**Background**

Hotels, seaside restaurants and home owners buy wall mirrors with a nautical look. We want a decorative mirror built like a ship's opening porthole: a round metal frame on the wall and a hinged, glazed door, held shut by hand fastenings. Behind it there may be a shallow niche for keys or a fuse switch. We expect to sell 1,500 a year.

**Goals**

- At least 170 mm of mirror visible across its diameter.
- The door opens by hand to 120 degrees or more. It needs no tools, and nothing comes off in the hand.
- Once hung, the open door stays where it is left.
- The open door gives access to a niche 170 mm across.
- It looks and feels like polished, silver-coloured ship's metalwork. Visible metal must not rust where the finish wears through.

**Constraints**

- With the door shut and fastened, at most 340 mm across and 60 mm off the wall, with the fastenings turned any way.
- At most 2 kg.
- It hangs on our standard wall template: three 4 mm countersunk screws, evenly spaced on a 218 mm circle, with one at nine o'clock. They are out of sight when the door is shut.
- The fastenings take 0.5 N m from the fingers without damage, and none of that force may reach the glass.
- The open door takes a 60 N downward pull at its middle.
- Dry indoor rooms. It need not keep out water.
- Factory cost of EUR 70 or less, and tooling of EUR 15,000 or less in all.

The maker is a craft metalware works with machining, presswork, sheet work, welding, foundry, polishing and plating shops. Outside suppliers provide glass, plastics, rubber, timber, textiles, paper goods, springs and standard fasteners.

---

**What the brief loads and limits**

Three cases set the metal. Fingers put 0.5 N m on each fastening. With an M6 thread that gives about 0.5 / (0.2 × 0.006) = 420 N. A 60 N pull acts on the open door. The door's own weight, about 9 N, hangs beside its hinge all the time.

The wall template sets the plan. The screws lie 109 mm from the centre and must be hidden, so the door has to reach past them. I make it 243 mm across. The hinge and fastenings stand outside its rim, on a 138 mm radius, and the frame is 298.5 mm across.

**A door that stays open**

A hinge at the top would look balanced, but the door would drop with 9 N × 0.138 m = 1.2 N m and need a stay. I put the hinge at nine o'clock with its axis upright, so weight does not turn the door. The fastenings go at one and five o'clock, which spaces all three points at 120 degrees.

The axis lies outside the rim and 17 mm off the wall. An axis inside the rim would drive the metal beyond it into the frame, which is only 0.5 mm behind the shut door. As placed, the door folds right back until its forks touch the wall at about 182 degrees.

**Clamping without squeezing the glass**

Loose thumbscrews would come off in the hand. A magnetic catch would be cheaper, but it gives nothing to screw down and loses the porthole's character. I choose two swing bolts with loop nuts: slacken the nut three or four turns, and bolt and nut swing outward together.

Pulling the rim down on a gasket would send 420 N through the ring beside the glass. Instead, a fork on the ring reaches over two lugs on the frame. Its underside rests on the lug tops, 23 mm off the wall. Force runs from nut to fork to lugs, and back through the pivot screw and bolt.

The bolt's thread root carries 420 / 17.9 mm² = 23 MPa. The M4 pivot screw is loaded much harder. Taken as a beam resting on lugs 13 mm apart, with the load spread over the 5 mm eye, it sees 210 × (6.5 − 1.25) = 1,100 N mm. On a 3.14 mm root that is about 360 MPa, against 450 MPa proof stress for A2-70.

The loop is 26.5 mm wide, so 0.5 N m takes about 19 N at each side. Its top stands 51.5 mm off the wall.

On a plain bolt the nut could be run right off. A 2 mm stainless pin through each bolt, inside the loop, stops it after four and a half turns. If 0.5 N m drives the nut against the pin, each end takes 210 N, or 67 MPa in shear. The hole leaves the bolt about 8.4 mm² there, which then carries 50 MPa. The tight clamp's force doesn't pass the hole.

**A hinge that must not droop**

The forks lie 207 mm from the hinge axis, and the knuckle is 19.7 mm long. Play in the bore therefore grows 10.5 times at the forks. A 4.95 mm ground shank in a reamed 5 mm bore leaves 0.03 to 0.05 mm after plating, or up to 0.53 mm of sag from that play. The fork slots are 8 mm wide for a 6 mm bolt to take it.

A plain screw would put thread in the knuckle. I use a stainless shoulder screw, whose M4 tip pulls its shoulder onto the far lug. With 60 N at the door's middle the moment is 60 × 0.138 + 1.2 = 9.5 N m. Peak pressure in the knuckle is 6 × 9,500 / (5 × 19.7²) = 29 MPa.

**Metal, weight and tooling**

Steel would rust where the finish wears. Aluminium would save nearly a kilogram, but it needs an undercoat before nickel and would lose the heft. Nickel-plated brass CC754S suits the look and the threads.

The mass limit rules out solid castings. A solid frame 6.5 mm thick would weigh 1.4 kg. The glass adds 0.24 kg and the ring's 2.5 mm face alone 0.38 kg, which already passes 2 kg. Frame and ring are therefore hollow behind, with 2.5 mm faces, the thinnest our foundry pours in brass.

The cost aims decide the process. Pressure dies for two castings this size would not fit EUR 15,000. Milling the frame from 24 mm plate would start with an 18 kg blank. Sand casting needs only patterns and core boxes.

- **Flange and ring:** sand cast face down, with draft and filleted corners. Only the working faces are machined. The flange has a 10 mm rib under each pair of lugs, and its nine rivet heads are cast in. The ring needs a core under each arm.
- **Swing bolts and loop nuts:** lost-wax cast, then threaded, and the bolts cross-drilled for their stop pins. Both are small and shaped all over.
- **Hinge pin:** turned from stainless 303 bar and ground where it fits.
- **Retainers:** stamped from brass strip and nickel-plated.
- **Bedding and backing:** cut from sheet on steel-rule dies.
- **Facing:** cut round from bright stainless sheet, and deburred.

**Hanging it, and leaving room for the niche**

A full back plate would block the niche. The frame is open in the middle, with three small ears for the wall screws. They leave a clear circle of about 195 mm. Countersunk keyholes let the mirror be hung while shut. The user then opens the door and tightens the screws, whose grip keeps it from being lifted off.

**Holding the glass softly**

The mirror is a bought 200 × 3 mm disc. The ring's 190 mm opening overlaps it by 5 mm all round, and the 202 mm recess leaves 1 mm of radial room. A 2 mm silicone sponge ring lies in front and 0.7 mm card behind. Bare card would show on the open door, so a 0.3 mm facing of bright stainless steel covers it.

Four tabs screw down hard on bosses. The boss height, not the screwdriver, sets the sponge at 1.5 mm. At an assumed 0.05 MPa the sponge pushes back with about 120 N, or 30 N a tab.

**Bought parts**

Mirror, M4 × 22 slotted countersunk pivot screws, M3 × 5 button-head screws in A2 stainless steel, two 2 × 8 mm stainless stop pins, and two stick-on rubber bumpers, 8 × 4 mm. Three stainless wall screws with plugs are packed loose. The bumpers meet the closing door before the forks land.

**Order of assembly**

1. Lay the ring face down. Add bedding, mirror, backing, facing, tabs and their screws.
2. Stick the bumpers on the flange.
3. Set the knuckle between its lugs and screw in the hinge pin from above.
4. Hold each bolt's eye midway between its lugs and run the pivot screw through. Both lugs are tapped in one pass, so a tight screw does not draw them together.
5. Run on the loop nuts and tighten them evenly. Glue a stop pin into each bolt, through the loop.

**Check against the brief**

- Visible mirror, 170 mm: met, 190 mm.
- Across, 340 mm: met. A loop turned outward reaches 151.25 mm from the centre, so 302.5 mm at most. Swung out to free the door, it reaches about 176 mm from the centre and needs that room on the wall.
- Off the wall, 60 mm: met, 51.5 mm.
- Mass, 2 kg: met at nominal walls, 1.79 kg. With the walls at our foundry's limit, little more can come off. Each 0.1 mm of extra face adds 0.03 to 0.04 kg, so the foundry must confirm its tolerance.
- Opening, 120 degrees: met, about 182.
- No tools, nothing loose: met. Three to four turns free each clamp, and the stop pin keeps the nut on its bolt.
- Stays where left: met on a plumb wall. On any other, only hinge friction holds it, which is still to be worked out. Nothing holds the door against a push, and it falls shut or right back if the mirror lies on a table.
- Niche, 170 mm: met, about 195 mm.
- Look: met, by polished, nickel-plated brass. Card and bare brass tabs would miss it on the open door's back, so the card is faced with bright stainless steel and the tabs are nickel-plated. The facing adds about 0.08 kg.
- No visible rust: met, by plated brass and stainless steel. The four M3 screws and the wall screws show when the door is open, where plated steel could rust, so they are stainless too.
- Wall template, screws hidden: met. The keyholes lie on its 218 mm circle, one at nine o'clock, under the 243 mm door.
- 0.5 N m without damage: to be tested. Bolt and pivot screw pass the sums above with a nut factor of 0.2, but at 0.16 the screw reaches its proof stress. Friction, repeated tightening and the thin forks are not worked out; they must be before release, and a thicker screw may be needed. Even at 0.2, the pivot screw's margin ends a little above 0.6 N m, so the nuts are for fingers only.
- Glass unloaded: met. The clamping force closes through forks and lugs, but for the little that presses the ring onto its bumpers. That runs through the ring's metal, outside the glass.
- 60 N on the open door: to be tested. Bearing pressure is modest, but the pin's 3 mm thread relief is its weakest section. It takes 9.5 / 0.02 = 480 N, or 67 MPa in shear. Bending and preload must be added, and the pin and its thread thickened if they pass its yield stress.
- Cost and tooling: not costed. Both need quotes at 1,500 a year before patterns are ordered. Sand casting, cast-in rivet heads, die-cut sheet and standard screws serve them.

Some weak spots remain. With all play taken up, I estimate only 0.1 mm between bolt and fork at worst; a tolerance sum must confirm it, or the slots widen. The forks are thin, and a hard slam could bend them, so their tongues need a slam sum and perhaps more thickness. An open fork or a swung-out loop can mark the wall; pads against that aren't in the model yet. The sponge is squeezed by 25 percent at nominal thicknesses, so thick stock will squeeze it further, and its thickness limits have to be set.

design.py (build123d, millimetres) builds the pieces and their assembly, and ends with product, the parts list, where each made piece names the folder of its shop programs. Its other words: bodies: what moves as one, the first standing still; joins: how the copies of a body hold; joints: a tree, each at 0 in the pose drawn; after: joints that move first; holds_by: the pair that keeps a setting, or hand, or load; stops: copies that meet at the end of a range; order: each copy with the way it comes from, and how far; show: about six seconds of the product at work; stands: false if it is held, hung or bolted down; mounted: what a wall, door or bench holds; yearly: how many are made in a year; spec: the ratings, loads, sizes and flows of such a product.

FILE: design.py
"""Porthole wall mirror: a flange, a hinged ring with the mirror, and two swing-bolt clamps."""
from math import cos, radians, sin, tan

from build123d import *


# Heights are from the wall. The hinge and each clamp are drawn along +X and turned to their angle.
# It hangs with +X up: the hinge is at the left, so the ring swings like a door and stays where it is left.
HINGE_ANGLE, HINGE_SIDE = 90, -1  # side: which lug of a pair takes the screw's head
CLAMP_ANGLES, CLAMP_SIDES = (210, 330), (1, -1)
PIVOT_R, PIVOT_Z = 138, 17  # hinge pin and both pivot screws
DRAFT, ROOT_R = 2, 1.5
WALL, HOLLOW_DRAFT = 2.5, 3  # flange and ring are cast with hollow backs

# Flange
FLANGE_D, FLANGE_H, FLANGE_EDGE_R = 298.5, 6.5, 1
BORE_D, RIM_W, RIB_W = 238, 3, 10  # open centre; two rims round the hollow, and a rib across it under each pair of lugs
PARTING_Z = FLANGE_H - FLANGE_EDGE_R
EAR_AT, EAR_D, BLEND_R = 109, 23, 5  # three ears on the wall, behind the ring
EAR_T, SPOT_AT, SPOT_D = 3, 100, 36  # each is spot-faced down to clear the ring's collar
KEYHOLE_L, KEYHOLE_W, ENTRY_D, WALL_SINK_D = 7, 4.5, 9, 8.5  # it is hung shut, on 4 mm countersunk wall screws that are packed loose
BUMPER_AT, BUMPER_ANGLES, LANDING_D = 114, (190, 350), 12  # two landings in the bore, near the clamps
BUMPER_D, BUMPER_TOP_D, BUMPER_H = 8, 6.7, 4  # the ring meets the rubber before the forks meet their lugs; drawn at its free height
DOME_AT, DOME_D, DOME_H, DOME_STEP = 136, 10, 2, 30  # nine, evenly spaced with the lugs
LUG_L, LUG_EDGE_R, SILL_Z = 14, 0.8, 7.5
CLAMP_LUG, CLAMP_GAP = dict(width=24, top=24, taper=4, corner=5.5), 13
HINGE_LUG, HINGE_GAP = dict(width=31, top=22.5, taper=8, corner=5), 20
SEAT_Z = 23  # the clamp lugs are milled flat here, and the forks lie on them

# Ring
RING_D, OPENING_D, RING_Z, RING_FACE_Z = 243, 190, 7, 12.5
RING_EDGE_R, OPENING_EDGE_R = 2, 1
COLLAR_T = 2  # a collar round the glass
LIP_Z = RING_FACE_Z - WALL
ROOT_AT = RING_D / 2 + 0.5  # the arms' undersides leave the rim here
FORK_W, FORK_TIP_W, FORK_TIP_R, FORK_T = 25, 18, 5, 2
FORK_FOOT, FORK_KNEE, FORK_HEEL, FORK_END = 118, 123.5, 125.5, 145
FORK_Z, FORK_STOCK = SEAT_Z + FORK_T, 2  # the tongue is cast thicker and milled flat
HAUNCH_END, HAUNCH_T = 132.5, 3.5  # the tongue thickens toward its heel in a straight haunch
FORK_SLOT, FORK_SLOT_AT, SLOT_LEAD = 8, PIVOT_R, 2  # the slot, its end and its mouth take the bolt when the ring sags on its hinge
ARM_W, ARM_FOOT, ARM_UNDER_Z = 19, 117, 14  # the arm thickens toward its knuckle
KNUCKLE_D, KNUCKLE_W, KNUCKLE_BORE = 10, HINGE_GAP - 0.3, 5  # end play and bore

# Glazing
GLASS_D, GLASS_T, RECESS_D = 200, 3, 202
BEDDING_ID, BEDDING_T, SQUEEZE = 192, 2, 0.5  # sponge, drawn at its free thickness
BACKING_T, FACING_T, PAD_D = 0.7, 0.3, RECESS_D - 0.4  # bedding, backing and facing fill the recess
GLASS_Z = LIP_Z - BEDDING_T + SQUEEZE - GLASS_T
BOSS_Z = GLASS_Z - BACKING_T - FACING_T
BOSS_AT, BOSS_D, BOSS_ANGLES = 106, 8, (45, 135, 225, 315)
TAB_W, TAB_REACH, TAB_T, TAB_HOLE_D = 8, 8, 1, 3.4
TAB_SCREW_D, TAB_PITCH, TAB_SCREW_L, TAB_THREAD_L, TAB_DRILL_D, TAB_DRILL_L = 3, 0.5, 5, 5, 2.5, 6  # M3
BUTTON_D, BUTTON_H, KEY_AF, KEY_DEPTH = 5.7, 1.65, 2, 1.1  # ISO 7380 head

# Swing bolt and loop nut, M6 x 1
BOLT_D, BOLT_PITCH, BOLT_L, BOLT_THREAD_Z = 6, 1, 30, 7
BOLT_TIP_L, BOLT_TIP_D, BOLT_TIP_R = 4, 3.5, 2
EYE_D, EYE_W = 11, 5  # the eye is tapped and swings on its pivot screw's thread, which keeps it in line with the fork's slot
NECK_D, NECK_Z = 4, 3  # the shank tapers into the eye
NUT_FOOT_D, NUT_BOSS_D, NUT_BOSS_H = 12.5, 14, 7.5
LOOP_FOOT_W, LOOP_W, LOOP_H, LOOP_ARCH, LOOP_T, LOOP_BAR, LOOP_EDGE_R = 12, 26.5, 26.5, 1, 4, 3, 1
NUT_TURNS = (0, 120)  # each loop's angle from the radius when it is tight
NUT_LIFT, STOP_D, STOP_L = 4.5, 2, 8  # a pin through the bolt, inside the loop, keeps the nut from running off
STOP_Z = FORK_Z - PIVOT_Z + NUT_BOSS_H + NUT_LIFT + STOP_D / 2  # from the middle of the eye

# Pivot screws: DIN 963 M4. Both lugs of a pair are tapped in one pass, so a tight screw doesn't draw them together.
SCREW_D, SCREW_PITCH, PIVOT_SCREW_L = 4, 0.7, 22
HEAD_D, HEAD_H, HEAD_IN, SLOT_W, SLOT_DEPTH = 7.5, 2.2, 0.5, 1, 1  # in: from the foot of the lug's cheek
SINK_D = 10  # the countersink's cone, taken where it is clear of the cheek
SINK_Z = (SINK_D - SCREW_D) / 2 - HEAD_H  # how far that is above the head's face

# Hinge pin: a shoulder screw with the same head. Its M4 tip draws the shoulder onto the far lug; knuckle and near lug are reamed H7.
HINGE_PIN_L, SHOULDER_L = 30, (HINGE_LUG["width"] + HINGE_GAP) / 2 - HEAD_IN  # from the head's face
SHANK_D = KNUCKLE_BORE - 0.05  # ground h6, for 0.03 to 0.05 of play in the plated knuckle
SPIGOT_D, SPIGOT_L = KNUCKLE_BORE - 0.03, SHOULDER_L - HINGE_GAP  # ground h6, a push fit in the plated near lug
PIN_RIM = 0.25  # the head stays 0.2 clear of its countersink, so a tight pin doesn't draw the lugs together
RELIEF_D, RELIEF_W, PIN_CHAMFER = 3, 1.2, 0.5

# Each pair of lugs: angle, shape, gap, side of the head
LUG_PAIRS = [(HINGE_ANGLE, HINGE_LUG, HINGE_GAP, HINGE_SIDE), *[(angle, CLAMP_LUG, CLAMP_GAP, side) for angle, side in zip(CLAMP_ANGLES, CLAMP_SIDES)]]
EARS = [(angle, EAR_AT, EAR_D) for angle, *_ in LUG_PAIRS]
LANDINGS = [(angle, BUMPER_AT, LANDING_D) for angle in BUMPER_ANGLES]
ON_BASE = (Align.CENTER, Align.CENTER, Align.MIN)
UPRIGHT = (Align.CENTER, Align.MIN)


def lean(height, angle=DRAFT):
    return height * tan(radians(angle))


def head_y(lug):
    """How far the face of a screw's head lies from the middle of its pair of lugs."""
    return lug["width"] / 2 - HEAD_IN


def head_place(angle, lug, side):
    """The face of a screw's head, with Z pointing out of the lug."""
    return Rot(Z=angle) * Pos(PIVOT_R, side * head_y(lug), PIVOT_Z) * Rot(X=-90 * side)


def bore(lobes, stock):
    """The flange's drafted opening, with the ears and landings that reach into it."""
    with BuildPart() as opening:
        with BuildSketch(Plane.XY.offset(-stock)) as outline:
            Circle(BORE_D / 2)
            for angle, at, d in lobes:
                with PolarLocations(at, 1, angle):
                    Circle(d / 2, mode=Mode.SUBTRACT)
            fillet(outline.vertices().filter_by(lambda v: abs(v.Y) > 1), BLEND_R)
        extrude(amount=FLANGE_H + stock)
        draft(opening.faces().filter_by(GeomType.CYLINDER), Plane.XY.offset(PARTING_Z), DRAFT)
    return opening.part


def hollow(stock):
    """The pocket in the flange's back that runs from rib to rib between the clamps."""
    with BuildPart() as pocket:
        with BuildSketch(Plane.XY.offset(-stock)) as outline:
            Circle(FLANGE_D / 2 - RIM_W)
            Circle(BORE_D / 2 + RIM_W, mode=Mode.SUBTRACT)
            for side, angle in zip((Plane.ZX, Plane.XZ), CLAMP_ANGLES):
                split(bisect_by=side.rotated((0, 0, angle)).offset(RIB_W / 2))
            fillet(outline.vertices(), BLEND_R)
        extrude(amount=FLANGE_H - WALL + stock)
        draft(pocket.faces().sort_by(Axis.Z)[1:-1], Plane.XY, HOLLOW_DRAFT)
        fillet(pocket.edges().group_by(Axis.Z)[-1], ROOT_R)
    return pocket.part


def keyhole():
    """The screw's head comes in at the bottom, and lies flush in the countersunk slot above."""
    with BuildPart() as hole:
        with BuildSketch(Plane.XY.offset(EAR_T)):
            SlotCenterToCenter(KEYHOLE_L, WALL_SINK_D)
        extrude(amount=(KEYHOLE_W - WALL_SINK_D) / 2, taper=45)
        with BuildSketch():
            SlotCenterToCenter(KEYHOLE_L, KEYHOLE_W)
            with Locations((-KEYHOLE_L / 2, 0)):
                Circle(ENTRY_D / 2)
        extrude(amount=EAR_T)
    return hole.part


def lug_block(width, top, taper, corner):
    """A pair of lugs before the gap is cut."""
    with BuildPart() as block:
        with BuildSketch(Plane.XZ) as side:
            with Locations((PIVOT_R, FLANGE_H)):
                Trapezoid(LUG_L, top - FLANGE_H, 90 - taper, align=UPRIGHT)
            fillet(side.vertices().group_by(Axis.Y)[-1], corner)
        extrude(amount=width, both=True)
        with BuildSketch(Plane.YZ):
            with Locations((0, FLANGE_H)):
                Trapezoid(width, top, 90 - DRAFT, align=UPRIGHT)
        extrude(amount=FLANGE_D, mode=Mode.INTERSECT)
        faces = block.faces().sort_by(Axis.Y)
        fillet([e for cheek in (faces[0], faces[-1]) for e in cheek.edges().sort_by(Axis.Z)[1:]], LUG_EDGE_R)
    return block.part


def lug_gap(width, floor, flare=0):
    """The room between two lugs."""
    with BuildPart() as gap:
        with BuildSketch(Plane.YZ.offset(PIVOT_R)) as section:
            Polygon((-width / 2, floor), (width / 2, floor), (width / 2 + flare, FORK_Z), (-width / 2 - flare, FORK_Z), align=None)
            fillet(section.vertices().group_by(Axis.Y)[0], ROOT_R)
        extrude(amount=LUG_L, both=True)
    return gap.part


def dome():
    """An imitation rivet head."""
    with BuildPart() as head:
        ball_r = (DOME_D**2 / 4 + DOME_H**2) / (2 * DOME_H)
        with Locations((DOME_AT, 0, FLANGE_H + DOME_H - ball_r)):
            Sphere(ball_r)
        split(bisect_by=Plane.XY.offset(FLANGE_H))
    return head.part


def flange_body(stock=0):
    """The flange before its lugs are milled and its holes drilled, with this much stock on its back."""
    with BuildPart() as flange:
        with Locations((0, 0, -stock)):
            Cone(FLANGE_D / 2 - lean(PARTING_Z + stock), FLANGE_D / 2 + lean(FLANGE_EDGE_R), FLANGE_H + stock, align=ON_BASE)
        fillet(flange.edges().sort_by(Axis.Z)[-1], FLANGE_EDGE_R)
        add(bore(EARS + LANDINGS, stock), mode=Mode.SUBTRACT)
        with BuildPart(mode=Mode.SUBTRACT):  # the landings are no thicker than the face
            add(bore(EARS, stock))
            split(bisect_by=Plane.XY.offset(FLANGE_H - WALL), keep=Keep.BOTTOM)
        with PolarLocations(0, 3):
            add(hollow(stock), mode=Mode.SUBTRACT)
        for angle, lug, *_ in LUG_PAIRS:
            add(lug_block(**lug), rotation=(0, 0, angle))
        face = flange.faces().filter_by_position(Axis.Z, FLANGE_H - 0.1, FLANGE_H + 0.1).sort_by(SortBy.AREA)[-1]
        fillet([e for root in face.inner_wires().sort_by(SortBy.LENGTH)[:3] for e in root.edges()], ROOT_R)
        for angle in range(0, 360, DOME_STEP):
            if angle not in (HINGE_ANGLE, *CLAMP_ANGLES):
                add(dome(), rotation=(0, 0, angle))
    return flange.part


def make_flange():
    with BuildPart() as flange:
        add(flange_body())
        split(bisect_by=Plane.XY.offset(SEAT_Z), keep=Keep.BOTTOM)
        for angle, lug, gap, side in LUG_PAIRS:
            add(lug_gap(gap, SILL_Z), rotation=(0, 0, angle), mode=Mode.SUBTRACT)
            with Locations(head_place(angle, lug, side) * Pos(Z=SINK_Z)):
                CounterSinkHole(SCREW_D / 2, SINK_D / 2, lug["width"] + 1, 90)  # M4
        with Locations(head_place(HINGE_ANGLE, HINGE_LUG, HINGE_SIDE)):
            Hole(KNUCKLE_BORE / 2, SPIGOT_L)
        with BuildPart(mode=Mode.SUBTRACT) as spots:
            with Locations((0, 0, EAR_T)), PolarLocations(SPOT_AT, 3, HINGE_ANGLE):
                Cylinder(SPOT_D / 2, FLANGE_H, align=ON_BASE)
            fillet(spots.edges().group_by(Axis.Z)[0], ROOT_R)
        with PolarLocations(EAR_AT, 3, HINGE_ANGLE, rotate=False):
            add(keyhole(), mode=Mode.SUBTRACT)
    return flange.part


def fork_outline():
    """A drafted prism with the fork's outline as seen from the front."""
    with BuildPart() as prism:
        with BuildSketch(Plane.XY.offset(LIP_Z)) as plan:
            grow = lean(SEAT_Z - LIP_Z)
            half = [(FORK_FOOT - 5, FORK_W / 2 + grow), (FORK_HEEL + 2, FORK_W / 2 + grow), (FORK_END + grow, FORK_TIP_W / 2 + grow)]
            Polygon(*[(x, -y) for x, y in half], *half[::-1], align=None)
            fillet(plan.vertices().group_by(Axis.X)[-1], FORK_TIP_R)
        extrude(amount=FORK_Z, taper=DRAFT)
    return prism.part


def fork():
    """The leg and tongue that a loop nut bears on, before its top and slot are milled."""
    with BuildPart() as tongue:
        with BuildSketch(Plane.XZ) as side:
            root, top, end = FORK_FOOT - 2, FORK_Z + FORK_STOCK, FORK_END + 1
            Polygon((root, LIP_Z), (ROOT_AT, LIP_Z), (FORK_HEEL, FORK_Z - HAUNCH_T), (HAUNCH_END, SEAT_Z), (end, SEAT_Z), (end, top),
                    (FORK_KNEE, top), (FORK_FOOT, RING_FACE_Z), (root, RING_FACE_Z), align=None)
            fillet([v for v in side.vertices() if v.X in (FORK_FOOT, FORK_KNEE, FORK_HEEL)], ROOT_R)
        extrude(amount=FORK_W, both=True)
        add(fork_outline(), mode=Mode.INTERSECT)
    return tongue.part


def hinge_arm():
    """The sloping arm and its knuckle."""
    with BuildPart() as arm:
        with BuildSketch(Plane.XZ):
            with BuildLine(mode=Mode.PRIVATE):
                crown = CenterArc((PIVOT_R, PIVOT_Z), KNUCKLE_D / 2, 0, 180)
            with BuildLine():
                slope = PointArcTangentLine((ARM_FOOT, RING_FACE_Z), crown, Side.LEFT)
                Polyline(slope @ 0, (ARM_FOOT, LIP_Z), (ROOT_AT, LIP_Z), (PIVOT_R - KNUCKLE_D / 2 + 1.5, ARM_UNDER_Z), (PIVOT_R, PIVOT_Z), slope @ 1)
            make_face()
        extrude(amount=ARM_W, both=True)
        with BuildSketch(Plane.YZ):
            with Locations((0, LIP_Z)):
                Trapezoid(ARM_W, PIVOT_Z, 90 - DRAFT, align=UPRIGHT)
        extrude(amount=FLANGE_D, mode=Mode.INTERSECT)
        with Locations((PIVOT_R, 0, PIVOT_Z)):
            Cylinder(KNUCKLE_D / 2, KNUCKLE_W, rotation=(90, 0, 0))
    return arm.part


def ring_body():
    """The ring before its arms are milled and its holes drilled."""
    collar, rim = RECESS_D / 2 + COLLAR_T, RING_D / 2 - lean(WALL)
    collar_root, rim_root = collar + lean(LIP_Z - BOSS_Z, HOLLOW_DRAFT), rim - WALL - lean(LIP_Z - RING_Z, HOLLOW_DRAFT)
    with BuildPart() as ring:
        with BuildSketch(Plane.XZ) as section:
            Polygon((OPENING_D / 2, RING_FACE_Z), (OPENING_D / 2, LIP_Z), (RECESS_D / 2, LIP_Z), (RECESS_D / 2, BOSS_Z), (collar, BOSS_Z), (collar_root, LIP_Z),
                    (rim_root, LIP_Z), (rim - WALL, RING_Z), (rim, RING_Z), (RING_D / 2, LIP_Z), (rim, RING_FACE_Z), align=None)
            for corner, radius in (((OPENING_D / 2, RING_FACE_Z), OPENING_EDGE_R), ((rim, RING_FACE_Z), RING_EDGE_R), ((collar_root, LIP_Z), ROOT_R), ((rim_root, LIP_Z), ROOT_R)):
                fillet(section.vertices().sort_by_distance(corner)[0], radius)
        revolve(axis=Axis.Z)
        with Locations([Rot(Z=a) * Pos(BOSS_AT, 0, BOSS_Z) for a in BOSS_ANGLES]):
            Cone(BOSS_D / 2, BOSS_D / 2 + lean(LIP_Z - BOSS_Z, HOLLOW_DRAFT), LIP_Z - BOSS_Z, align=ON_BASE)
        add(hinge_arm(), rotation=(0, 0, HINGE_ANGLE))
        for angle in CLAMP_ANGLES:
            add(fork(), rotation=(0, 0, angle))
    return ring.part


def make_ring():
    with BuildPart() as ring:
        add(ring_body())
        split(bisect_by=Plane.XY.offset(FORK_Z), keep=Keep.BOTTOM)
        with BuildSketch(Plane.XY.offset(SEAT_Z)):
            with Locations([Rot(Z=a) * Pos(FORK_SLOT_AT + LUG_L / 2, 0) for a in CLAMP_ANGLES]):
                SlotCenterToCenter(LUG_L, FORK_SLOT)
            with Locations([Rot(Z=a) * Pos(FORK_END, 0) for a in CLAMP_ANGLES]):
                RegularPolygon(FORK_SLOT / 2 + SLOT_LEAD, 4)
        extrude(amount=FORK_T, mode=Mode.SUBTRACT)
        with Locations(Rot(Z=HINGE_ANGLE) * Pos(PIVOT_R, 0, PIVOT_Z) * Rot(X=90)):
            Cylinder(KNUCKLE_BORE / 2, HINGE_GAP, mode=Mode.SUBTRACT)
        with Locations([Rot(Z=a) * Pos(BOSS_AT, 0, BOSS_Z) * Rot(X=180) for a in BOSS_ANGLES]):
            Hole(TAB_SCREW_D / 2, TAB_THREAD_L)  # M3
            Hole(TAB_DRILL_D / 2, TAB_DRILL_L)
    return ring.part


def bolt_body():
    """Origin in the eye, shank along +Z."""
    with BuildPart() as bolt:
        with BuildSketch(Plane.XZ) as section:
            Polygon((0, NECK_Z), (NECK_D / 2, NECK_Z), (BOLT_D / 2, EYE_D / 2), (BOLT_D / 2, BOLT_L - BOLT_TIP_L), (BOLT_TIP_D / 2, BOLT_L), (0, BOLT_L), align=None)
            fillet(section.vertices().group_by(Axis.Y)[-1].sort_by(Axis.X)[-1], BOLT_TIP_R)
        revolve(axis=Axis.Z)
        Cylinder(EYE_D / 2, EYE_W, rotation=(90, 0, 0))
    return bolt.part


def make_swing_bolt():
    with BuildPart() as bolt:
        add(bolt_body())
        Cylinder(SCREW_D / 2, EYE_D, rotation=(90, 0, 0), mode=Mode.SUBTRACT)  # M4
        with Locations((0, 0, STOP_Z)):
            Cylinder(STOP_D / 2, EYE_D, rotation=(90, 0, 0), mode=Mode.SUBTRACT)
    return bolt.part


def nut_body():
    """Origin on the bearing face, loop in the XZ plane."""
    with BuildSketch() as outline:
        with BuildLine():
            sides = Polyline((-LOOP_W / 2, LOOP_H - LOOP_ARCH), (-LOOP_FOOT_W / 2, 0), (LOOP_FOOT_W / 2, 0), (LOOP_W / 2, LOOP_H - LOOP_ARCH))
            ThreePointArc(sides @ 0, (0, LOOP_H), sides @ 1)
        make_face()
    with BuildSketch() as window:
        add(outline.sketch)
        offset(amount=-LOOP_BAR)
        split(bisect_by=Plane.ZX.offset(NUT_BOSS_H - LOOP_EDGE_R))
        fillet(window.vertices(), ROOT_R)
    with BuildPart() as nut:
        Cone(NUT_FOOT_D / 2, NUT_BOSS_D / 2, NUT_BOSS_H, align=ON_BASE)
        fillet(nut.edges().sort_by(Axis.Z)[-1], LOOP_EDGE_R)
        with BuildPart() as loop:
            with BuildSketch(Plane.XZ):
                add(outline.sketch)
                add(window.sketch, mode=Mode.SUBTRACT)
            extrude(amount=LOOP_T / 2, both=True)
            fillet([e for face in loop.faces().filter_by(Plane.XZ) for e in face.edges().sort_by(Axis.Z)[1:]], LOOP_EDGE_R)
    return nut.part


def make_loop_nut():
    with BuildPart() as nut:
        add(nut_body())
        Cylinder(BOLT_D / 2, NUT_BOSS_H, align=ON_BASE, mode=Mode.SUBTRACT)  # M6
    return nut.part


def make_stop_pin():
    """Origin in the middle, pin along Y."""
    with BuildPart() as pin:
        Cylinder(STOP_D / 2, STOP_L, rotation=(90, 0, 0))
    return pin.part


def make_pivot_screw():
    """Origin on the face of the countersunk head, shank along -Z."""
    with BuildPart() as screw:
        with BuildSketch(Plane.XZ):
            rim = HEAD_H - (HEAD_D - SCREW_D) / 2
            Polygon((0, 0), (0, -PIVOT_SCREW_L), (SCREW_D / 2, -PIVOT_SCREW_L), (SCREW_D / 2, -HEAD_H), (HEAD_D / 2, -rim), (HEAD_D / 2, 0), align=None)
        revolve(axis=Axis.Z)
        Box(2 * HEAD_D, SLOT_W, 2 * SLOT_DEPTH, mode=Mode.SUBTRACT)
    return screw.part


def make_hinge_pin():
    """Origin on the face of the countersunk head, shank along -Z."""
    with BuildPart() as pin:
        with BuildSketch(Plane.XZ) as section:
            Polygon((0, 0), (0, -HINGE_PIN_L), (SCREW_D / 2, -HINGE_PIN_L), (SCREW_D / 2, -SHOULDER_L), (SHANK_D / 2, -SHOULDER_L), (SHANK_D / 2, -SPIGOT_L),
                    (SPIGOT_D / 2, -SPIGOT_L), (SPIGOT_D / 2, -PIN_RIM - (HEAD_D - SPIGOT_D) / 2), (HEAD_D / 2, -PIN_RIM), (HEAD_D / 2, 0), align=None)
            chamfer(section.vertices().group_by(Axis.Y)[0].sort_by(Axis.X)[-1], PIN_CHAMFER)
            with Locations((RELIEF_D / 2, -SHOULDER_L)):
                Rectangle(SCREW_D, RELIEF_W, align=(Align.MIN, Align.MAX), mode=Mode.SUBTRACT)
        revolve(axis=Axis.Z)
        Box(2 * HEAD_D, SLOT_W, 2 * SLOT_DEPTH, mode=Mode.SUBTRACT)
    return pin.part


def make_bumper():
    """Origin on the adhesive face, rubber along -Z."""
    with BuildPart() as bumper:
        Cone(BUMPER_TOP_D / 2, BUMPER_D / 2, BUMPER_H, align=(Align.CENTER, Align.CENTER, Align.MAX))
    return bumper.part

def make_mirror():
    with BuildPart() as mirror_glass:
        Cylinder(GLASS_D / 2, GLASS_T, align=ON_BASE)
    return mirror_glass.part


def make_bedding():
    with BuildPart() as bedding:
        Cylinder(PAD_D / 2, BEDDING_T, align=ON_BASE)
        Hole(BEDDING_ID / 2)
    return bedding.part


def make_backing():
    with BuildPart() as backing:
        Cylinder(PAD_D / 2, BACKING_T, align=ON_BASE)
    return backing.part


def make_facing():
    with BuildPart() as facing:
        Cylinder(PAD_D / 2, FACING_T, align=ON_BASE)
    return facing.part


def make_retainer():
    """Origin in the screw hole, tongue along -X."""
    with BuildPart() as tab:
        with BuildSketch():
            with Locations((-TAB_REACH / 2, 0)):
                SlotCenterToCenter(TAB_REACH, TAB_W)
            Circle(TAB_HOLE_D / 2, mode=Mode.SUBTRACT)
        extrude(amount=TAB_T)
    return tab.part

def make_retainer_screw():
    with BuildPart() as screw:
        with BuildSketch(Plane.XZ):
            with BuildLine():
                shank = Polyline((KEY_AF / 2, BUTTON_H), (0, BUTTON_H), (0, -TAB_SCREW_L), (TAB_SCREW_D / 2, -TAB_SCREW_L), (TAB_SCREW_D / 2, 0), (BUTTON_D / 2, 0))
                TangentArc(shank @ 0, shank @ 1, tangent=(1, 0))
            make_face()
        revolve(axis=Axis.Z)
        with BuildSketch(Plane.XY.offset(BUTTON_H)):
            RegularPolygon(KEY_AF / 2, 6, major_radius=False)
        extrude(amount=-KEY_DEPTH, mode=Mode.SUBTRACT)
    return screw.part


if __name__ == "__main__":
    bolt, nut, pivot_screw, stop_pin = make_swing_bolt(), make_loop_nut(), make_pivot_screw(), make_stop_pin()
    retainer, retainer_screw, bumper = make_retainer(), make_retainer_screw(), make_bumper()
    tabs = [Rot(Z=a) * Pos(BOSS_AT, 0, BOSS_Z - TAB_T) for a in BOSS_ANGLES]
    assembly = Compound(children=[
        Location() * make_flange(),  # Flange-1
        *[Rot(Z=a) * Pos(BUMPER_AT, 0, FLANGE_H) * Rot(X=180) * bumper for a in BUMPER_ANGLES],  # Bumper
        Location() * make_ring(),  # Ring-1
        head_place(HINGE_ANGLE, HINGE_LUG, HINGE_SIDE) * Rot(Z=20) * make_hinge_pin(),  # Hinge pin-1
        Pos(Z=LIP_Z - BEDDING_T) * make_bedding(),  # Bedding-1
        Pos(Z=GLASS_Z) * make_mirror(),  # Mirror-1
        Pos(Z=BOSS_Z + FACING_T) * make_backing(),  # Backing-1
        Pos(Z=BOSS_Z) * make_facing(),  # Facing-1
        *[place * retainer for place in tabs],  # Retainer
        *[place * Rot(X=180) * retainer_screw for place in tabs],  # Retainer screw
        *[Rot(Z=a) * Pos(PIVOT_R, 0, PIVOT_Z) * bolt for a in CLAMP_ANGLES],  # Swing bolt
        *[head_place(a, CLAMP_LUG, side) * Rot(Z=45) * pivot_screw for a, side in zip(CLAMP_ANGLES, CLAMP_SIDES)],  # Pivot screw
        *[Rot(Z=a) * Pos(PIVOT_R, 0, FORK_Z) * Rot(Z=turn) * nut for a, turn in zip(CLAMP_ANGLES, NUT_TURNS)],  # Loop nut
        *[Rot(Z=a) * Pos(PIVOT_R, 0, PIVOT_Z + STOP_Z) * stop_pin for a in CLAMP_ANGLES],  # Stop pin
    ])


def pivot(angle):
    return [PIVOT_R * cos(radians(angle)), PIVOT_R * sin(radians(angle)), PIVOT_Z]


def tangent(angle, side=1):
    return [-side * sin(radians(angle)), side * cos(radians(angle)), 0]


def thread(male, d, pitch, start, end):
    return {"male": male, "d": d, "pitch": pitch, "from": list(start), "to": list(end)}


def lug_threads(angle, lug, gap, side):
    near, far = (head_y(lug) - HEAD_H, gap / 2), (-gap / 2, -head_y(lug))
    spans = [far] if lug is HINGE_LUG else [near, far]
    return [thread(False, SCREW_D, SCREW_PITCH, *[(Rot(Z=angle) * Pos(PIVOT_R, side * y, PIVOT_Z)).position for y in span]) for span in spans]


def bought_screw(length):
    return {"bought": f"DIN 963 slotted countersunk screw M4x{length} A2-70", "material": "stainless steel 304", "finish": "stainless steel",
            "threads": [thread(True, SCREW_D, SCREW_PITCH, (0, 0, -HEAD_H), (0, 0, -length))]}


UP, DOWN = [0, 0, 1], [0, 0, -1]
OPEN = 182  # the forks meet the wall that it hangs on
SWING_IN = -7  # the bolt meets the end of its slot
SWING = 109.5  # the nut meets the flange's edge; a loop that points at the wall meets that first, at about 96
SLACK = {f"nut {n}": 1530 - turn for n, turn in enumerate(NUT_TURNS, 1)}  # about four turns, which leave each loop along the rim
NUT_END = 360 * NUT_LIFT / BOLT_PITCH  # the nut meets its stop pin
CLEAR = {"swing 1": SWING, "swing 2": SWING}
TABS = range(1, len(BOSS_ANGLES) + 1)

product = {
    "name": "Porthole wall mirror",
    "yearly": 1500,
    "pieces": {
        "Flange": {"folder": "flange", "material": "brass CC754S", "finish": "nickel", "threads": [t for pair in LUG_PAIRS for t in lug_threads(*pair)]},
        "Ring": {"folder": "ring", "material": "brass CC754S", "finish": "nickel",
                 "threads": [thread(False, TAB_SCREW_D, TAB_PITCH, *[(Rot(Z=a) * Pos(BOSS_AT, 0, z)).position for z in (BOSS_Z, BOSS_Z + TAB_THREAD_L)])
                             for a in BOSS_ANGLES]},
        "Swing bolt": {"folder": "swing_bolt", "material": "brass CC754S", "finish": "nickel",
                       "threads": [thread(True, BOLT_D, BOLT_PITCH, (0, 0, BOLT_THREAD_Z), (0, 0, BOLT_L)),
                                   thread(False, SCREW_D, SCREW_PITCH, (0, -EYE_W / 2, 0), (0, EYE_W / 2, 0))]},
        "Loop nut": {"folder": "loop_nut", "material": "brass CC754S", "finish": "nickel",
                     "threads": [thread(False, BOLT_D, BOLT_PITCH, (0, 0, 0), (0, 0, NUT_BOSS_H))]},
        "Retainer": {"folder": "retainer", "material": "brass C260", "finish": "nickel"},
        "Bedding": {"folder": "bedding", "material": "foam", "finish": "black foam"},  # soft silicone sponge
        "Backing": {"folder": "backing", "material": "card", "finish": "card"},
        "Facing": {"folder": "facing", "material": "stainless steel 304", "finish": "stainless steel"},
        "Mirror": {"bought": f"silvered float glass mirror {GLASS_D} x {GLASS_T}, ground edge", "material": "glass", "grams": 236,
                   "finish": "chrome"},  # clear glass, silvered and painted on its back
        "Hinge pin": {"folder": "hinge_pin", "material": "stainless steel 303", "finish": "stainless steel",
                      "threads": [thread(True, SCREW_D, SCREW_PITCH, (0, 0, -SHOULDER_L - RELIEF_W), (0, 0, -HINGE_PIN_L))]},
        "Pivot screw": bought_screw(PIVOT_SCREW_L),
        "Retainer screw": {"bought": f"ISO 7380 button-head screw M{TAB_SCREW_D}x{TAB_SCREW_L} A2-70", "material": "stainless steel 304", "finish": "stainless steel",
                           "threads": [thread(True, TAB_SCREW_D, TAB_PITCH, (0, 0, 0), (0, 0, -TAB_SCREW_L))]},
        "Stop pin": {"bought": f"ISO 2338 parallel pin {STOP_D}x{STOP_L} A1", "material": "stainless steel 303", "finish": "stainless steel"},
        "Bumper": {"bought": f"FOOT {BUMPER_D}x{BUMPER_H}"},
    },
    "bodies": {
        "frame": ["Flange-1", "Bumper-1", "Bumper-2", "Hinge pin-1", "Pivot screw-1", "Pivot screw-2"],
        "door": ["Ring-1", "Bedding-1", "Mirror-1", "Backing-1", "Facing-1", *[f"Retainer-{n}" for n in TABS], *[f"Retainer screw-{n}" for n in TABS]],
        **{f"bolt {n}": [f"Swing bolt-{n}", f"Stop pin-{n}"] for n in (1, 2)},
        **{f"loop {n}": [f"Loop nut-{n}"] for n in (1, 2)},
    },
    "joins": [
        *[[f"Bumper-{n}", "Flange-1", "glue"] for n in (1, 2)],  # self-adhesive
        *[[f"Stop pin-{n}", f"Swing bolt-{n}", "glue"] for n in (1, 2)],
    ],
    "joints": [
        {"name": "open", "type": "hinge", "on": "frame", "moves": "door", "at": pivot(HINGE_ANGLE), "axis": tangent(HINGE_ANGLE),
         "range": [0, OPEN], "after": SLACK | CLEAR, "holds_by": "hand"},
        *[{"name": f"swing {n}", "type": "screw", "on": "frame", "moves": f"bolt {n}", "at": pivot(a), "axis": tangent(a), "pitch": SCREW_PITCH,
           "range": [SWING_IN, SWING], "after": {f"nut {n}": SLACK[f"nut {n}"]}, "holds_by": "hand"} for n, a in enumerate(CLAMP_ANGLES, 1)],
        *[{"name": f"nut {n}", "type": "screw", "on": f"bolt {n}", "moves": f"loop {n}", "at": pivot(a), "axis": UP, "pitch": BOLT_PITCH,
           "range": [0, NUT_END]} for n, a in enumerate(CLAMP_ANGLES, 1)],
    ],
    "stops": [
        {"joint": "open", "at": 0, "between": ["Ring-1", "Flange-1"]},
        *[{"joint": f"nut {n}", "at": 0, "between": [f"Loop nut-{n}", "Ring-1"]} for n in (1, 2)],
        *[{"joint": f"nut {n}", "at": NUT_END, "between": [f"Loop nut-{n}", f"Stop pin-{n}"]} for n in (1, 2)],
        *[{"joint": f"swing {n}", "at": SWING_IN, "between": [f"Swing bolt-{n}", "Ring-1"]} for n in (1, 2)],
        *[{"joint": f"swing {n}", "at": SWING, "between": [f"Loop nut-{n}", "Flange-1"]} for n in (1, 2)],
    ],
    "order": [
        {"group": "glazed ring", "steps": [
            {"put": ["Ring-1"]},
            *[{"put": [copy], "from": DOWN, "travel": 20} for copy in ("Bedding-1", "Mirror-1", "Backing-1", "Facing-1")],
            {"put": [f"Retainer-{n}" for n in TABS], "from": DOWN, "travel": 10},
            {"put": [f"Retainer screw-{n}" for n in TABS], "from": DOWN, "travel": 10},
        ]},
        {"put": ["Flange-1"]},
        {"put": ["Bumper-1", "Bumper-2"], "from": UP, "travel": 10},
        {"put": ["@glazed ring"], "from": UP, "travel": 40},
        {"put": ["Hinge pin-1"], "from": tangent(HINGE_ANGLE, HINGE_SIDE), "travel": 35},
        *[step for n, (a, side) in enumerate(zip(CLAMP_ANGLES, CLAMP_SIDES), 1) for step in (
            {"put": [f"Swing bolt-{n}"], "from": tangent(a - 90), "travel": 25},
            {"put": [f"Pivot screw-{n}"], "from": tangent(a, side), "travel": 30})],
        {"put": ["Loop nut-1", "Loop nut-2"], "from": UP, "travel": 25},
        *[{"put": [f"Stop pin-{n}"], "from": tangent(a), "travel": 20} for n, a in enumerate(CLAMP_ANGLES, 1)],
    ],
    "show": [
        {"move": SLACK, "seconds": 1.2},
        {"move": CLEAR, "seconds": 0.7},
        {"move": {"open": 120}, "seconds": 1.4},
        {"move": {"open": 0}, "seconds": 1.2},
        {"move": dict.fromkeys(CLEAR, 0), "seconds": 0.6},
        {"move": dict.fromkeys(SLACK, 0), "seconds": 1},
    ],
    "stands": False,
    "mounted": ["Flange-1"],  # by its keyholes, on three wall screws and plugs, which are packed loose and not drawn
    "spec": {"size": [FLANGE_D, FLANGE_D, 51], "grams": 1790,
             "mates": [["Flange-1", f"PCD {2 * EAR_AT}"]],
             "loads": [*[{"joint": nut, "newton_metres": 0.5} for nut in SLACK], {"on": "Ring-1", "newtons": 60, "way": [-1, 0, 0]}]},
}
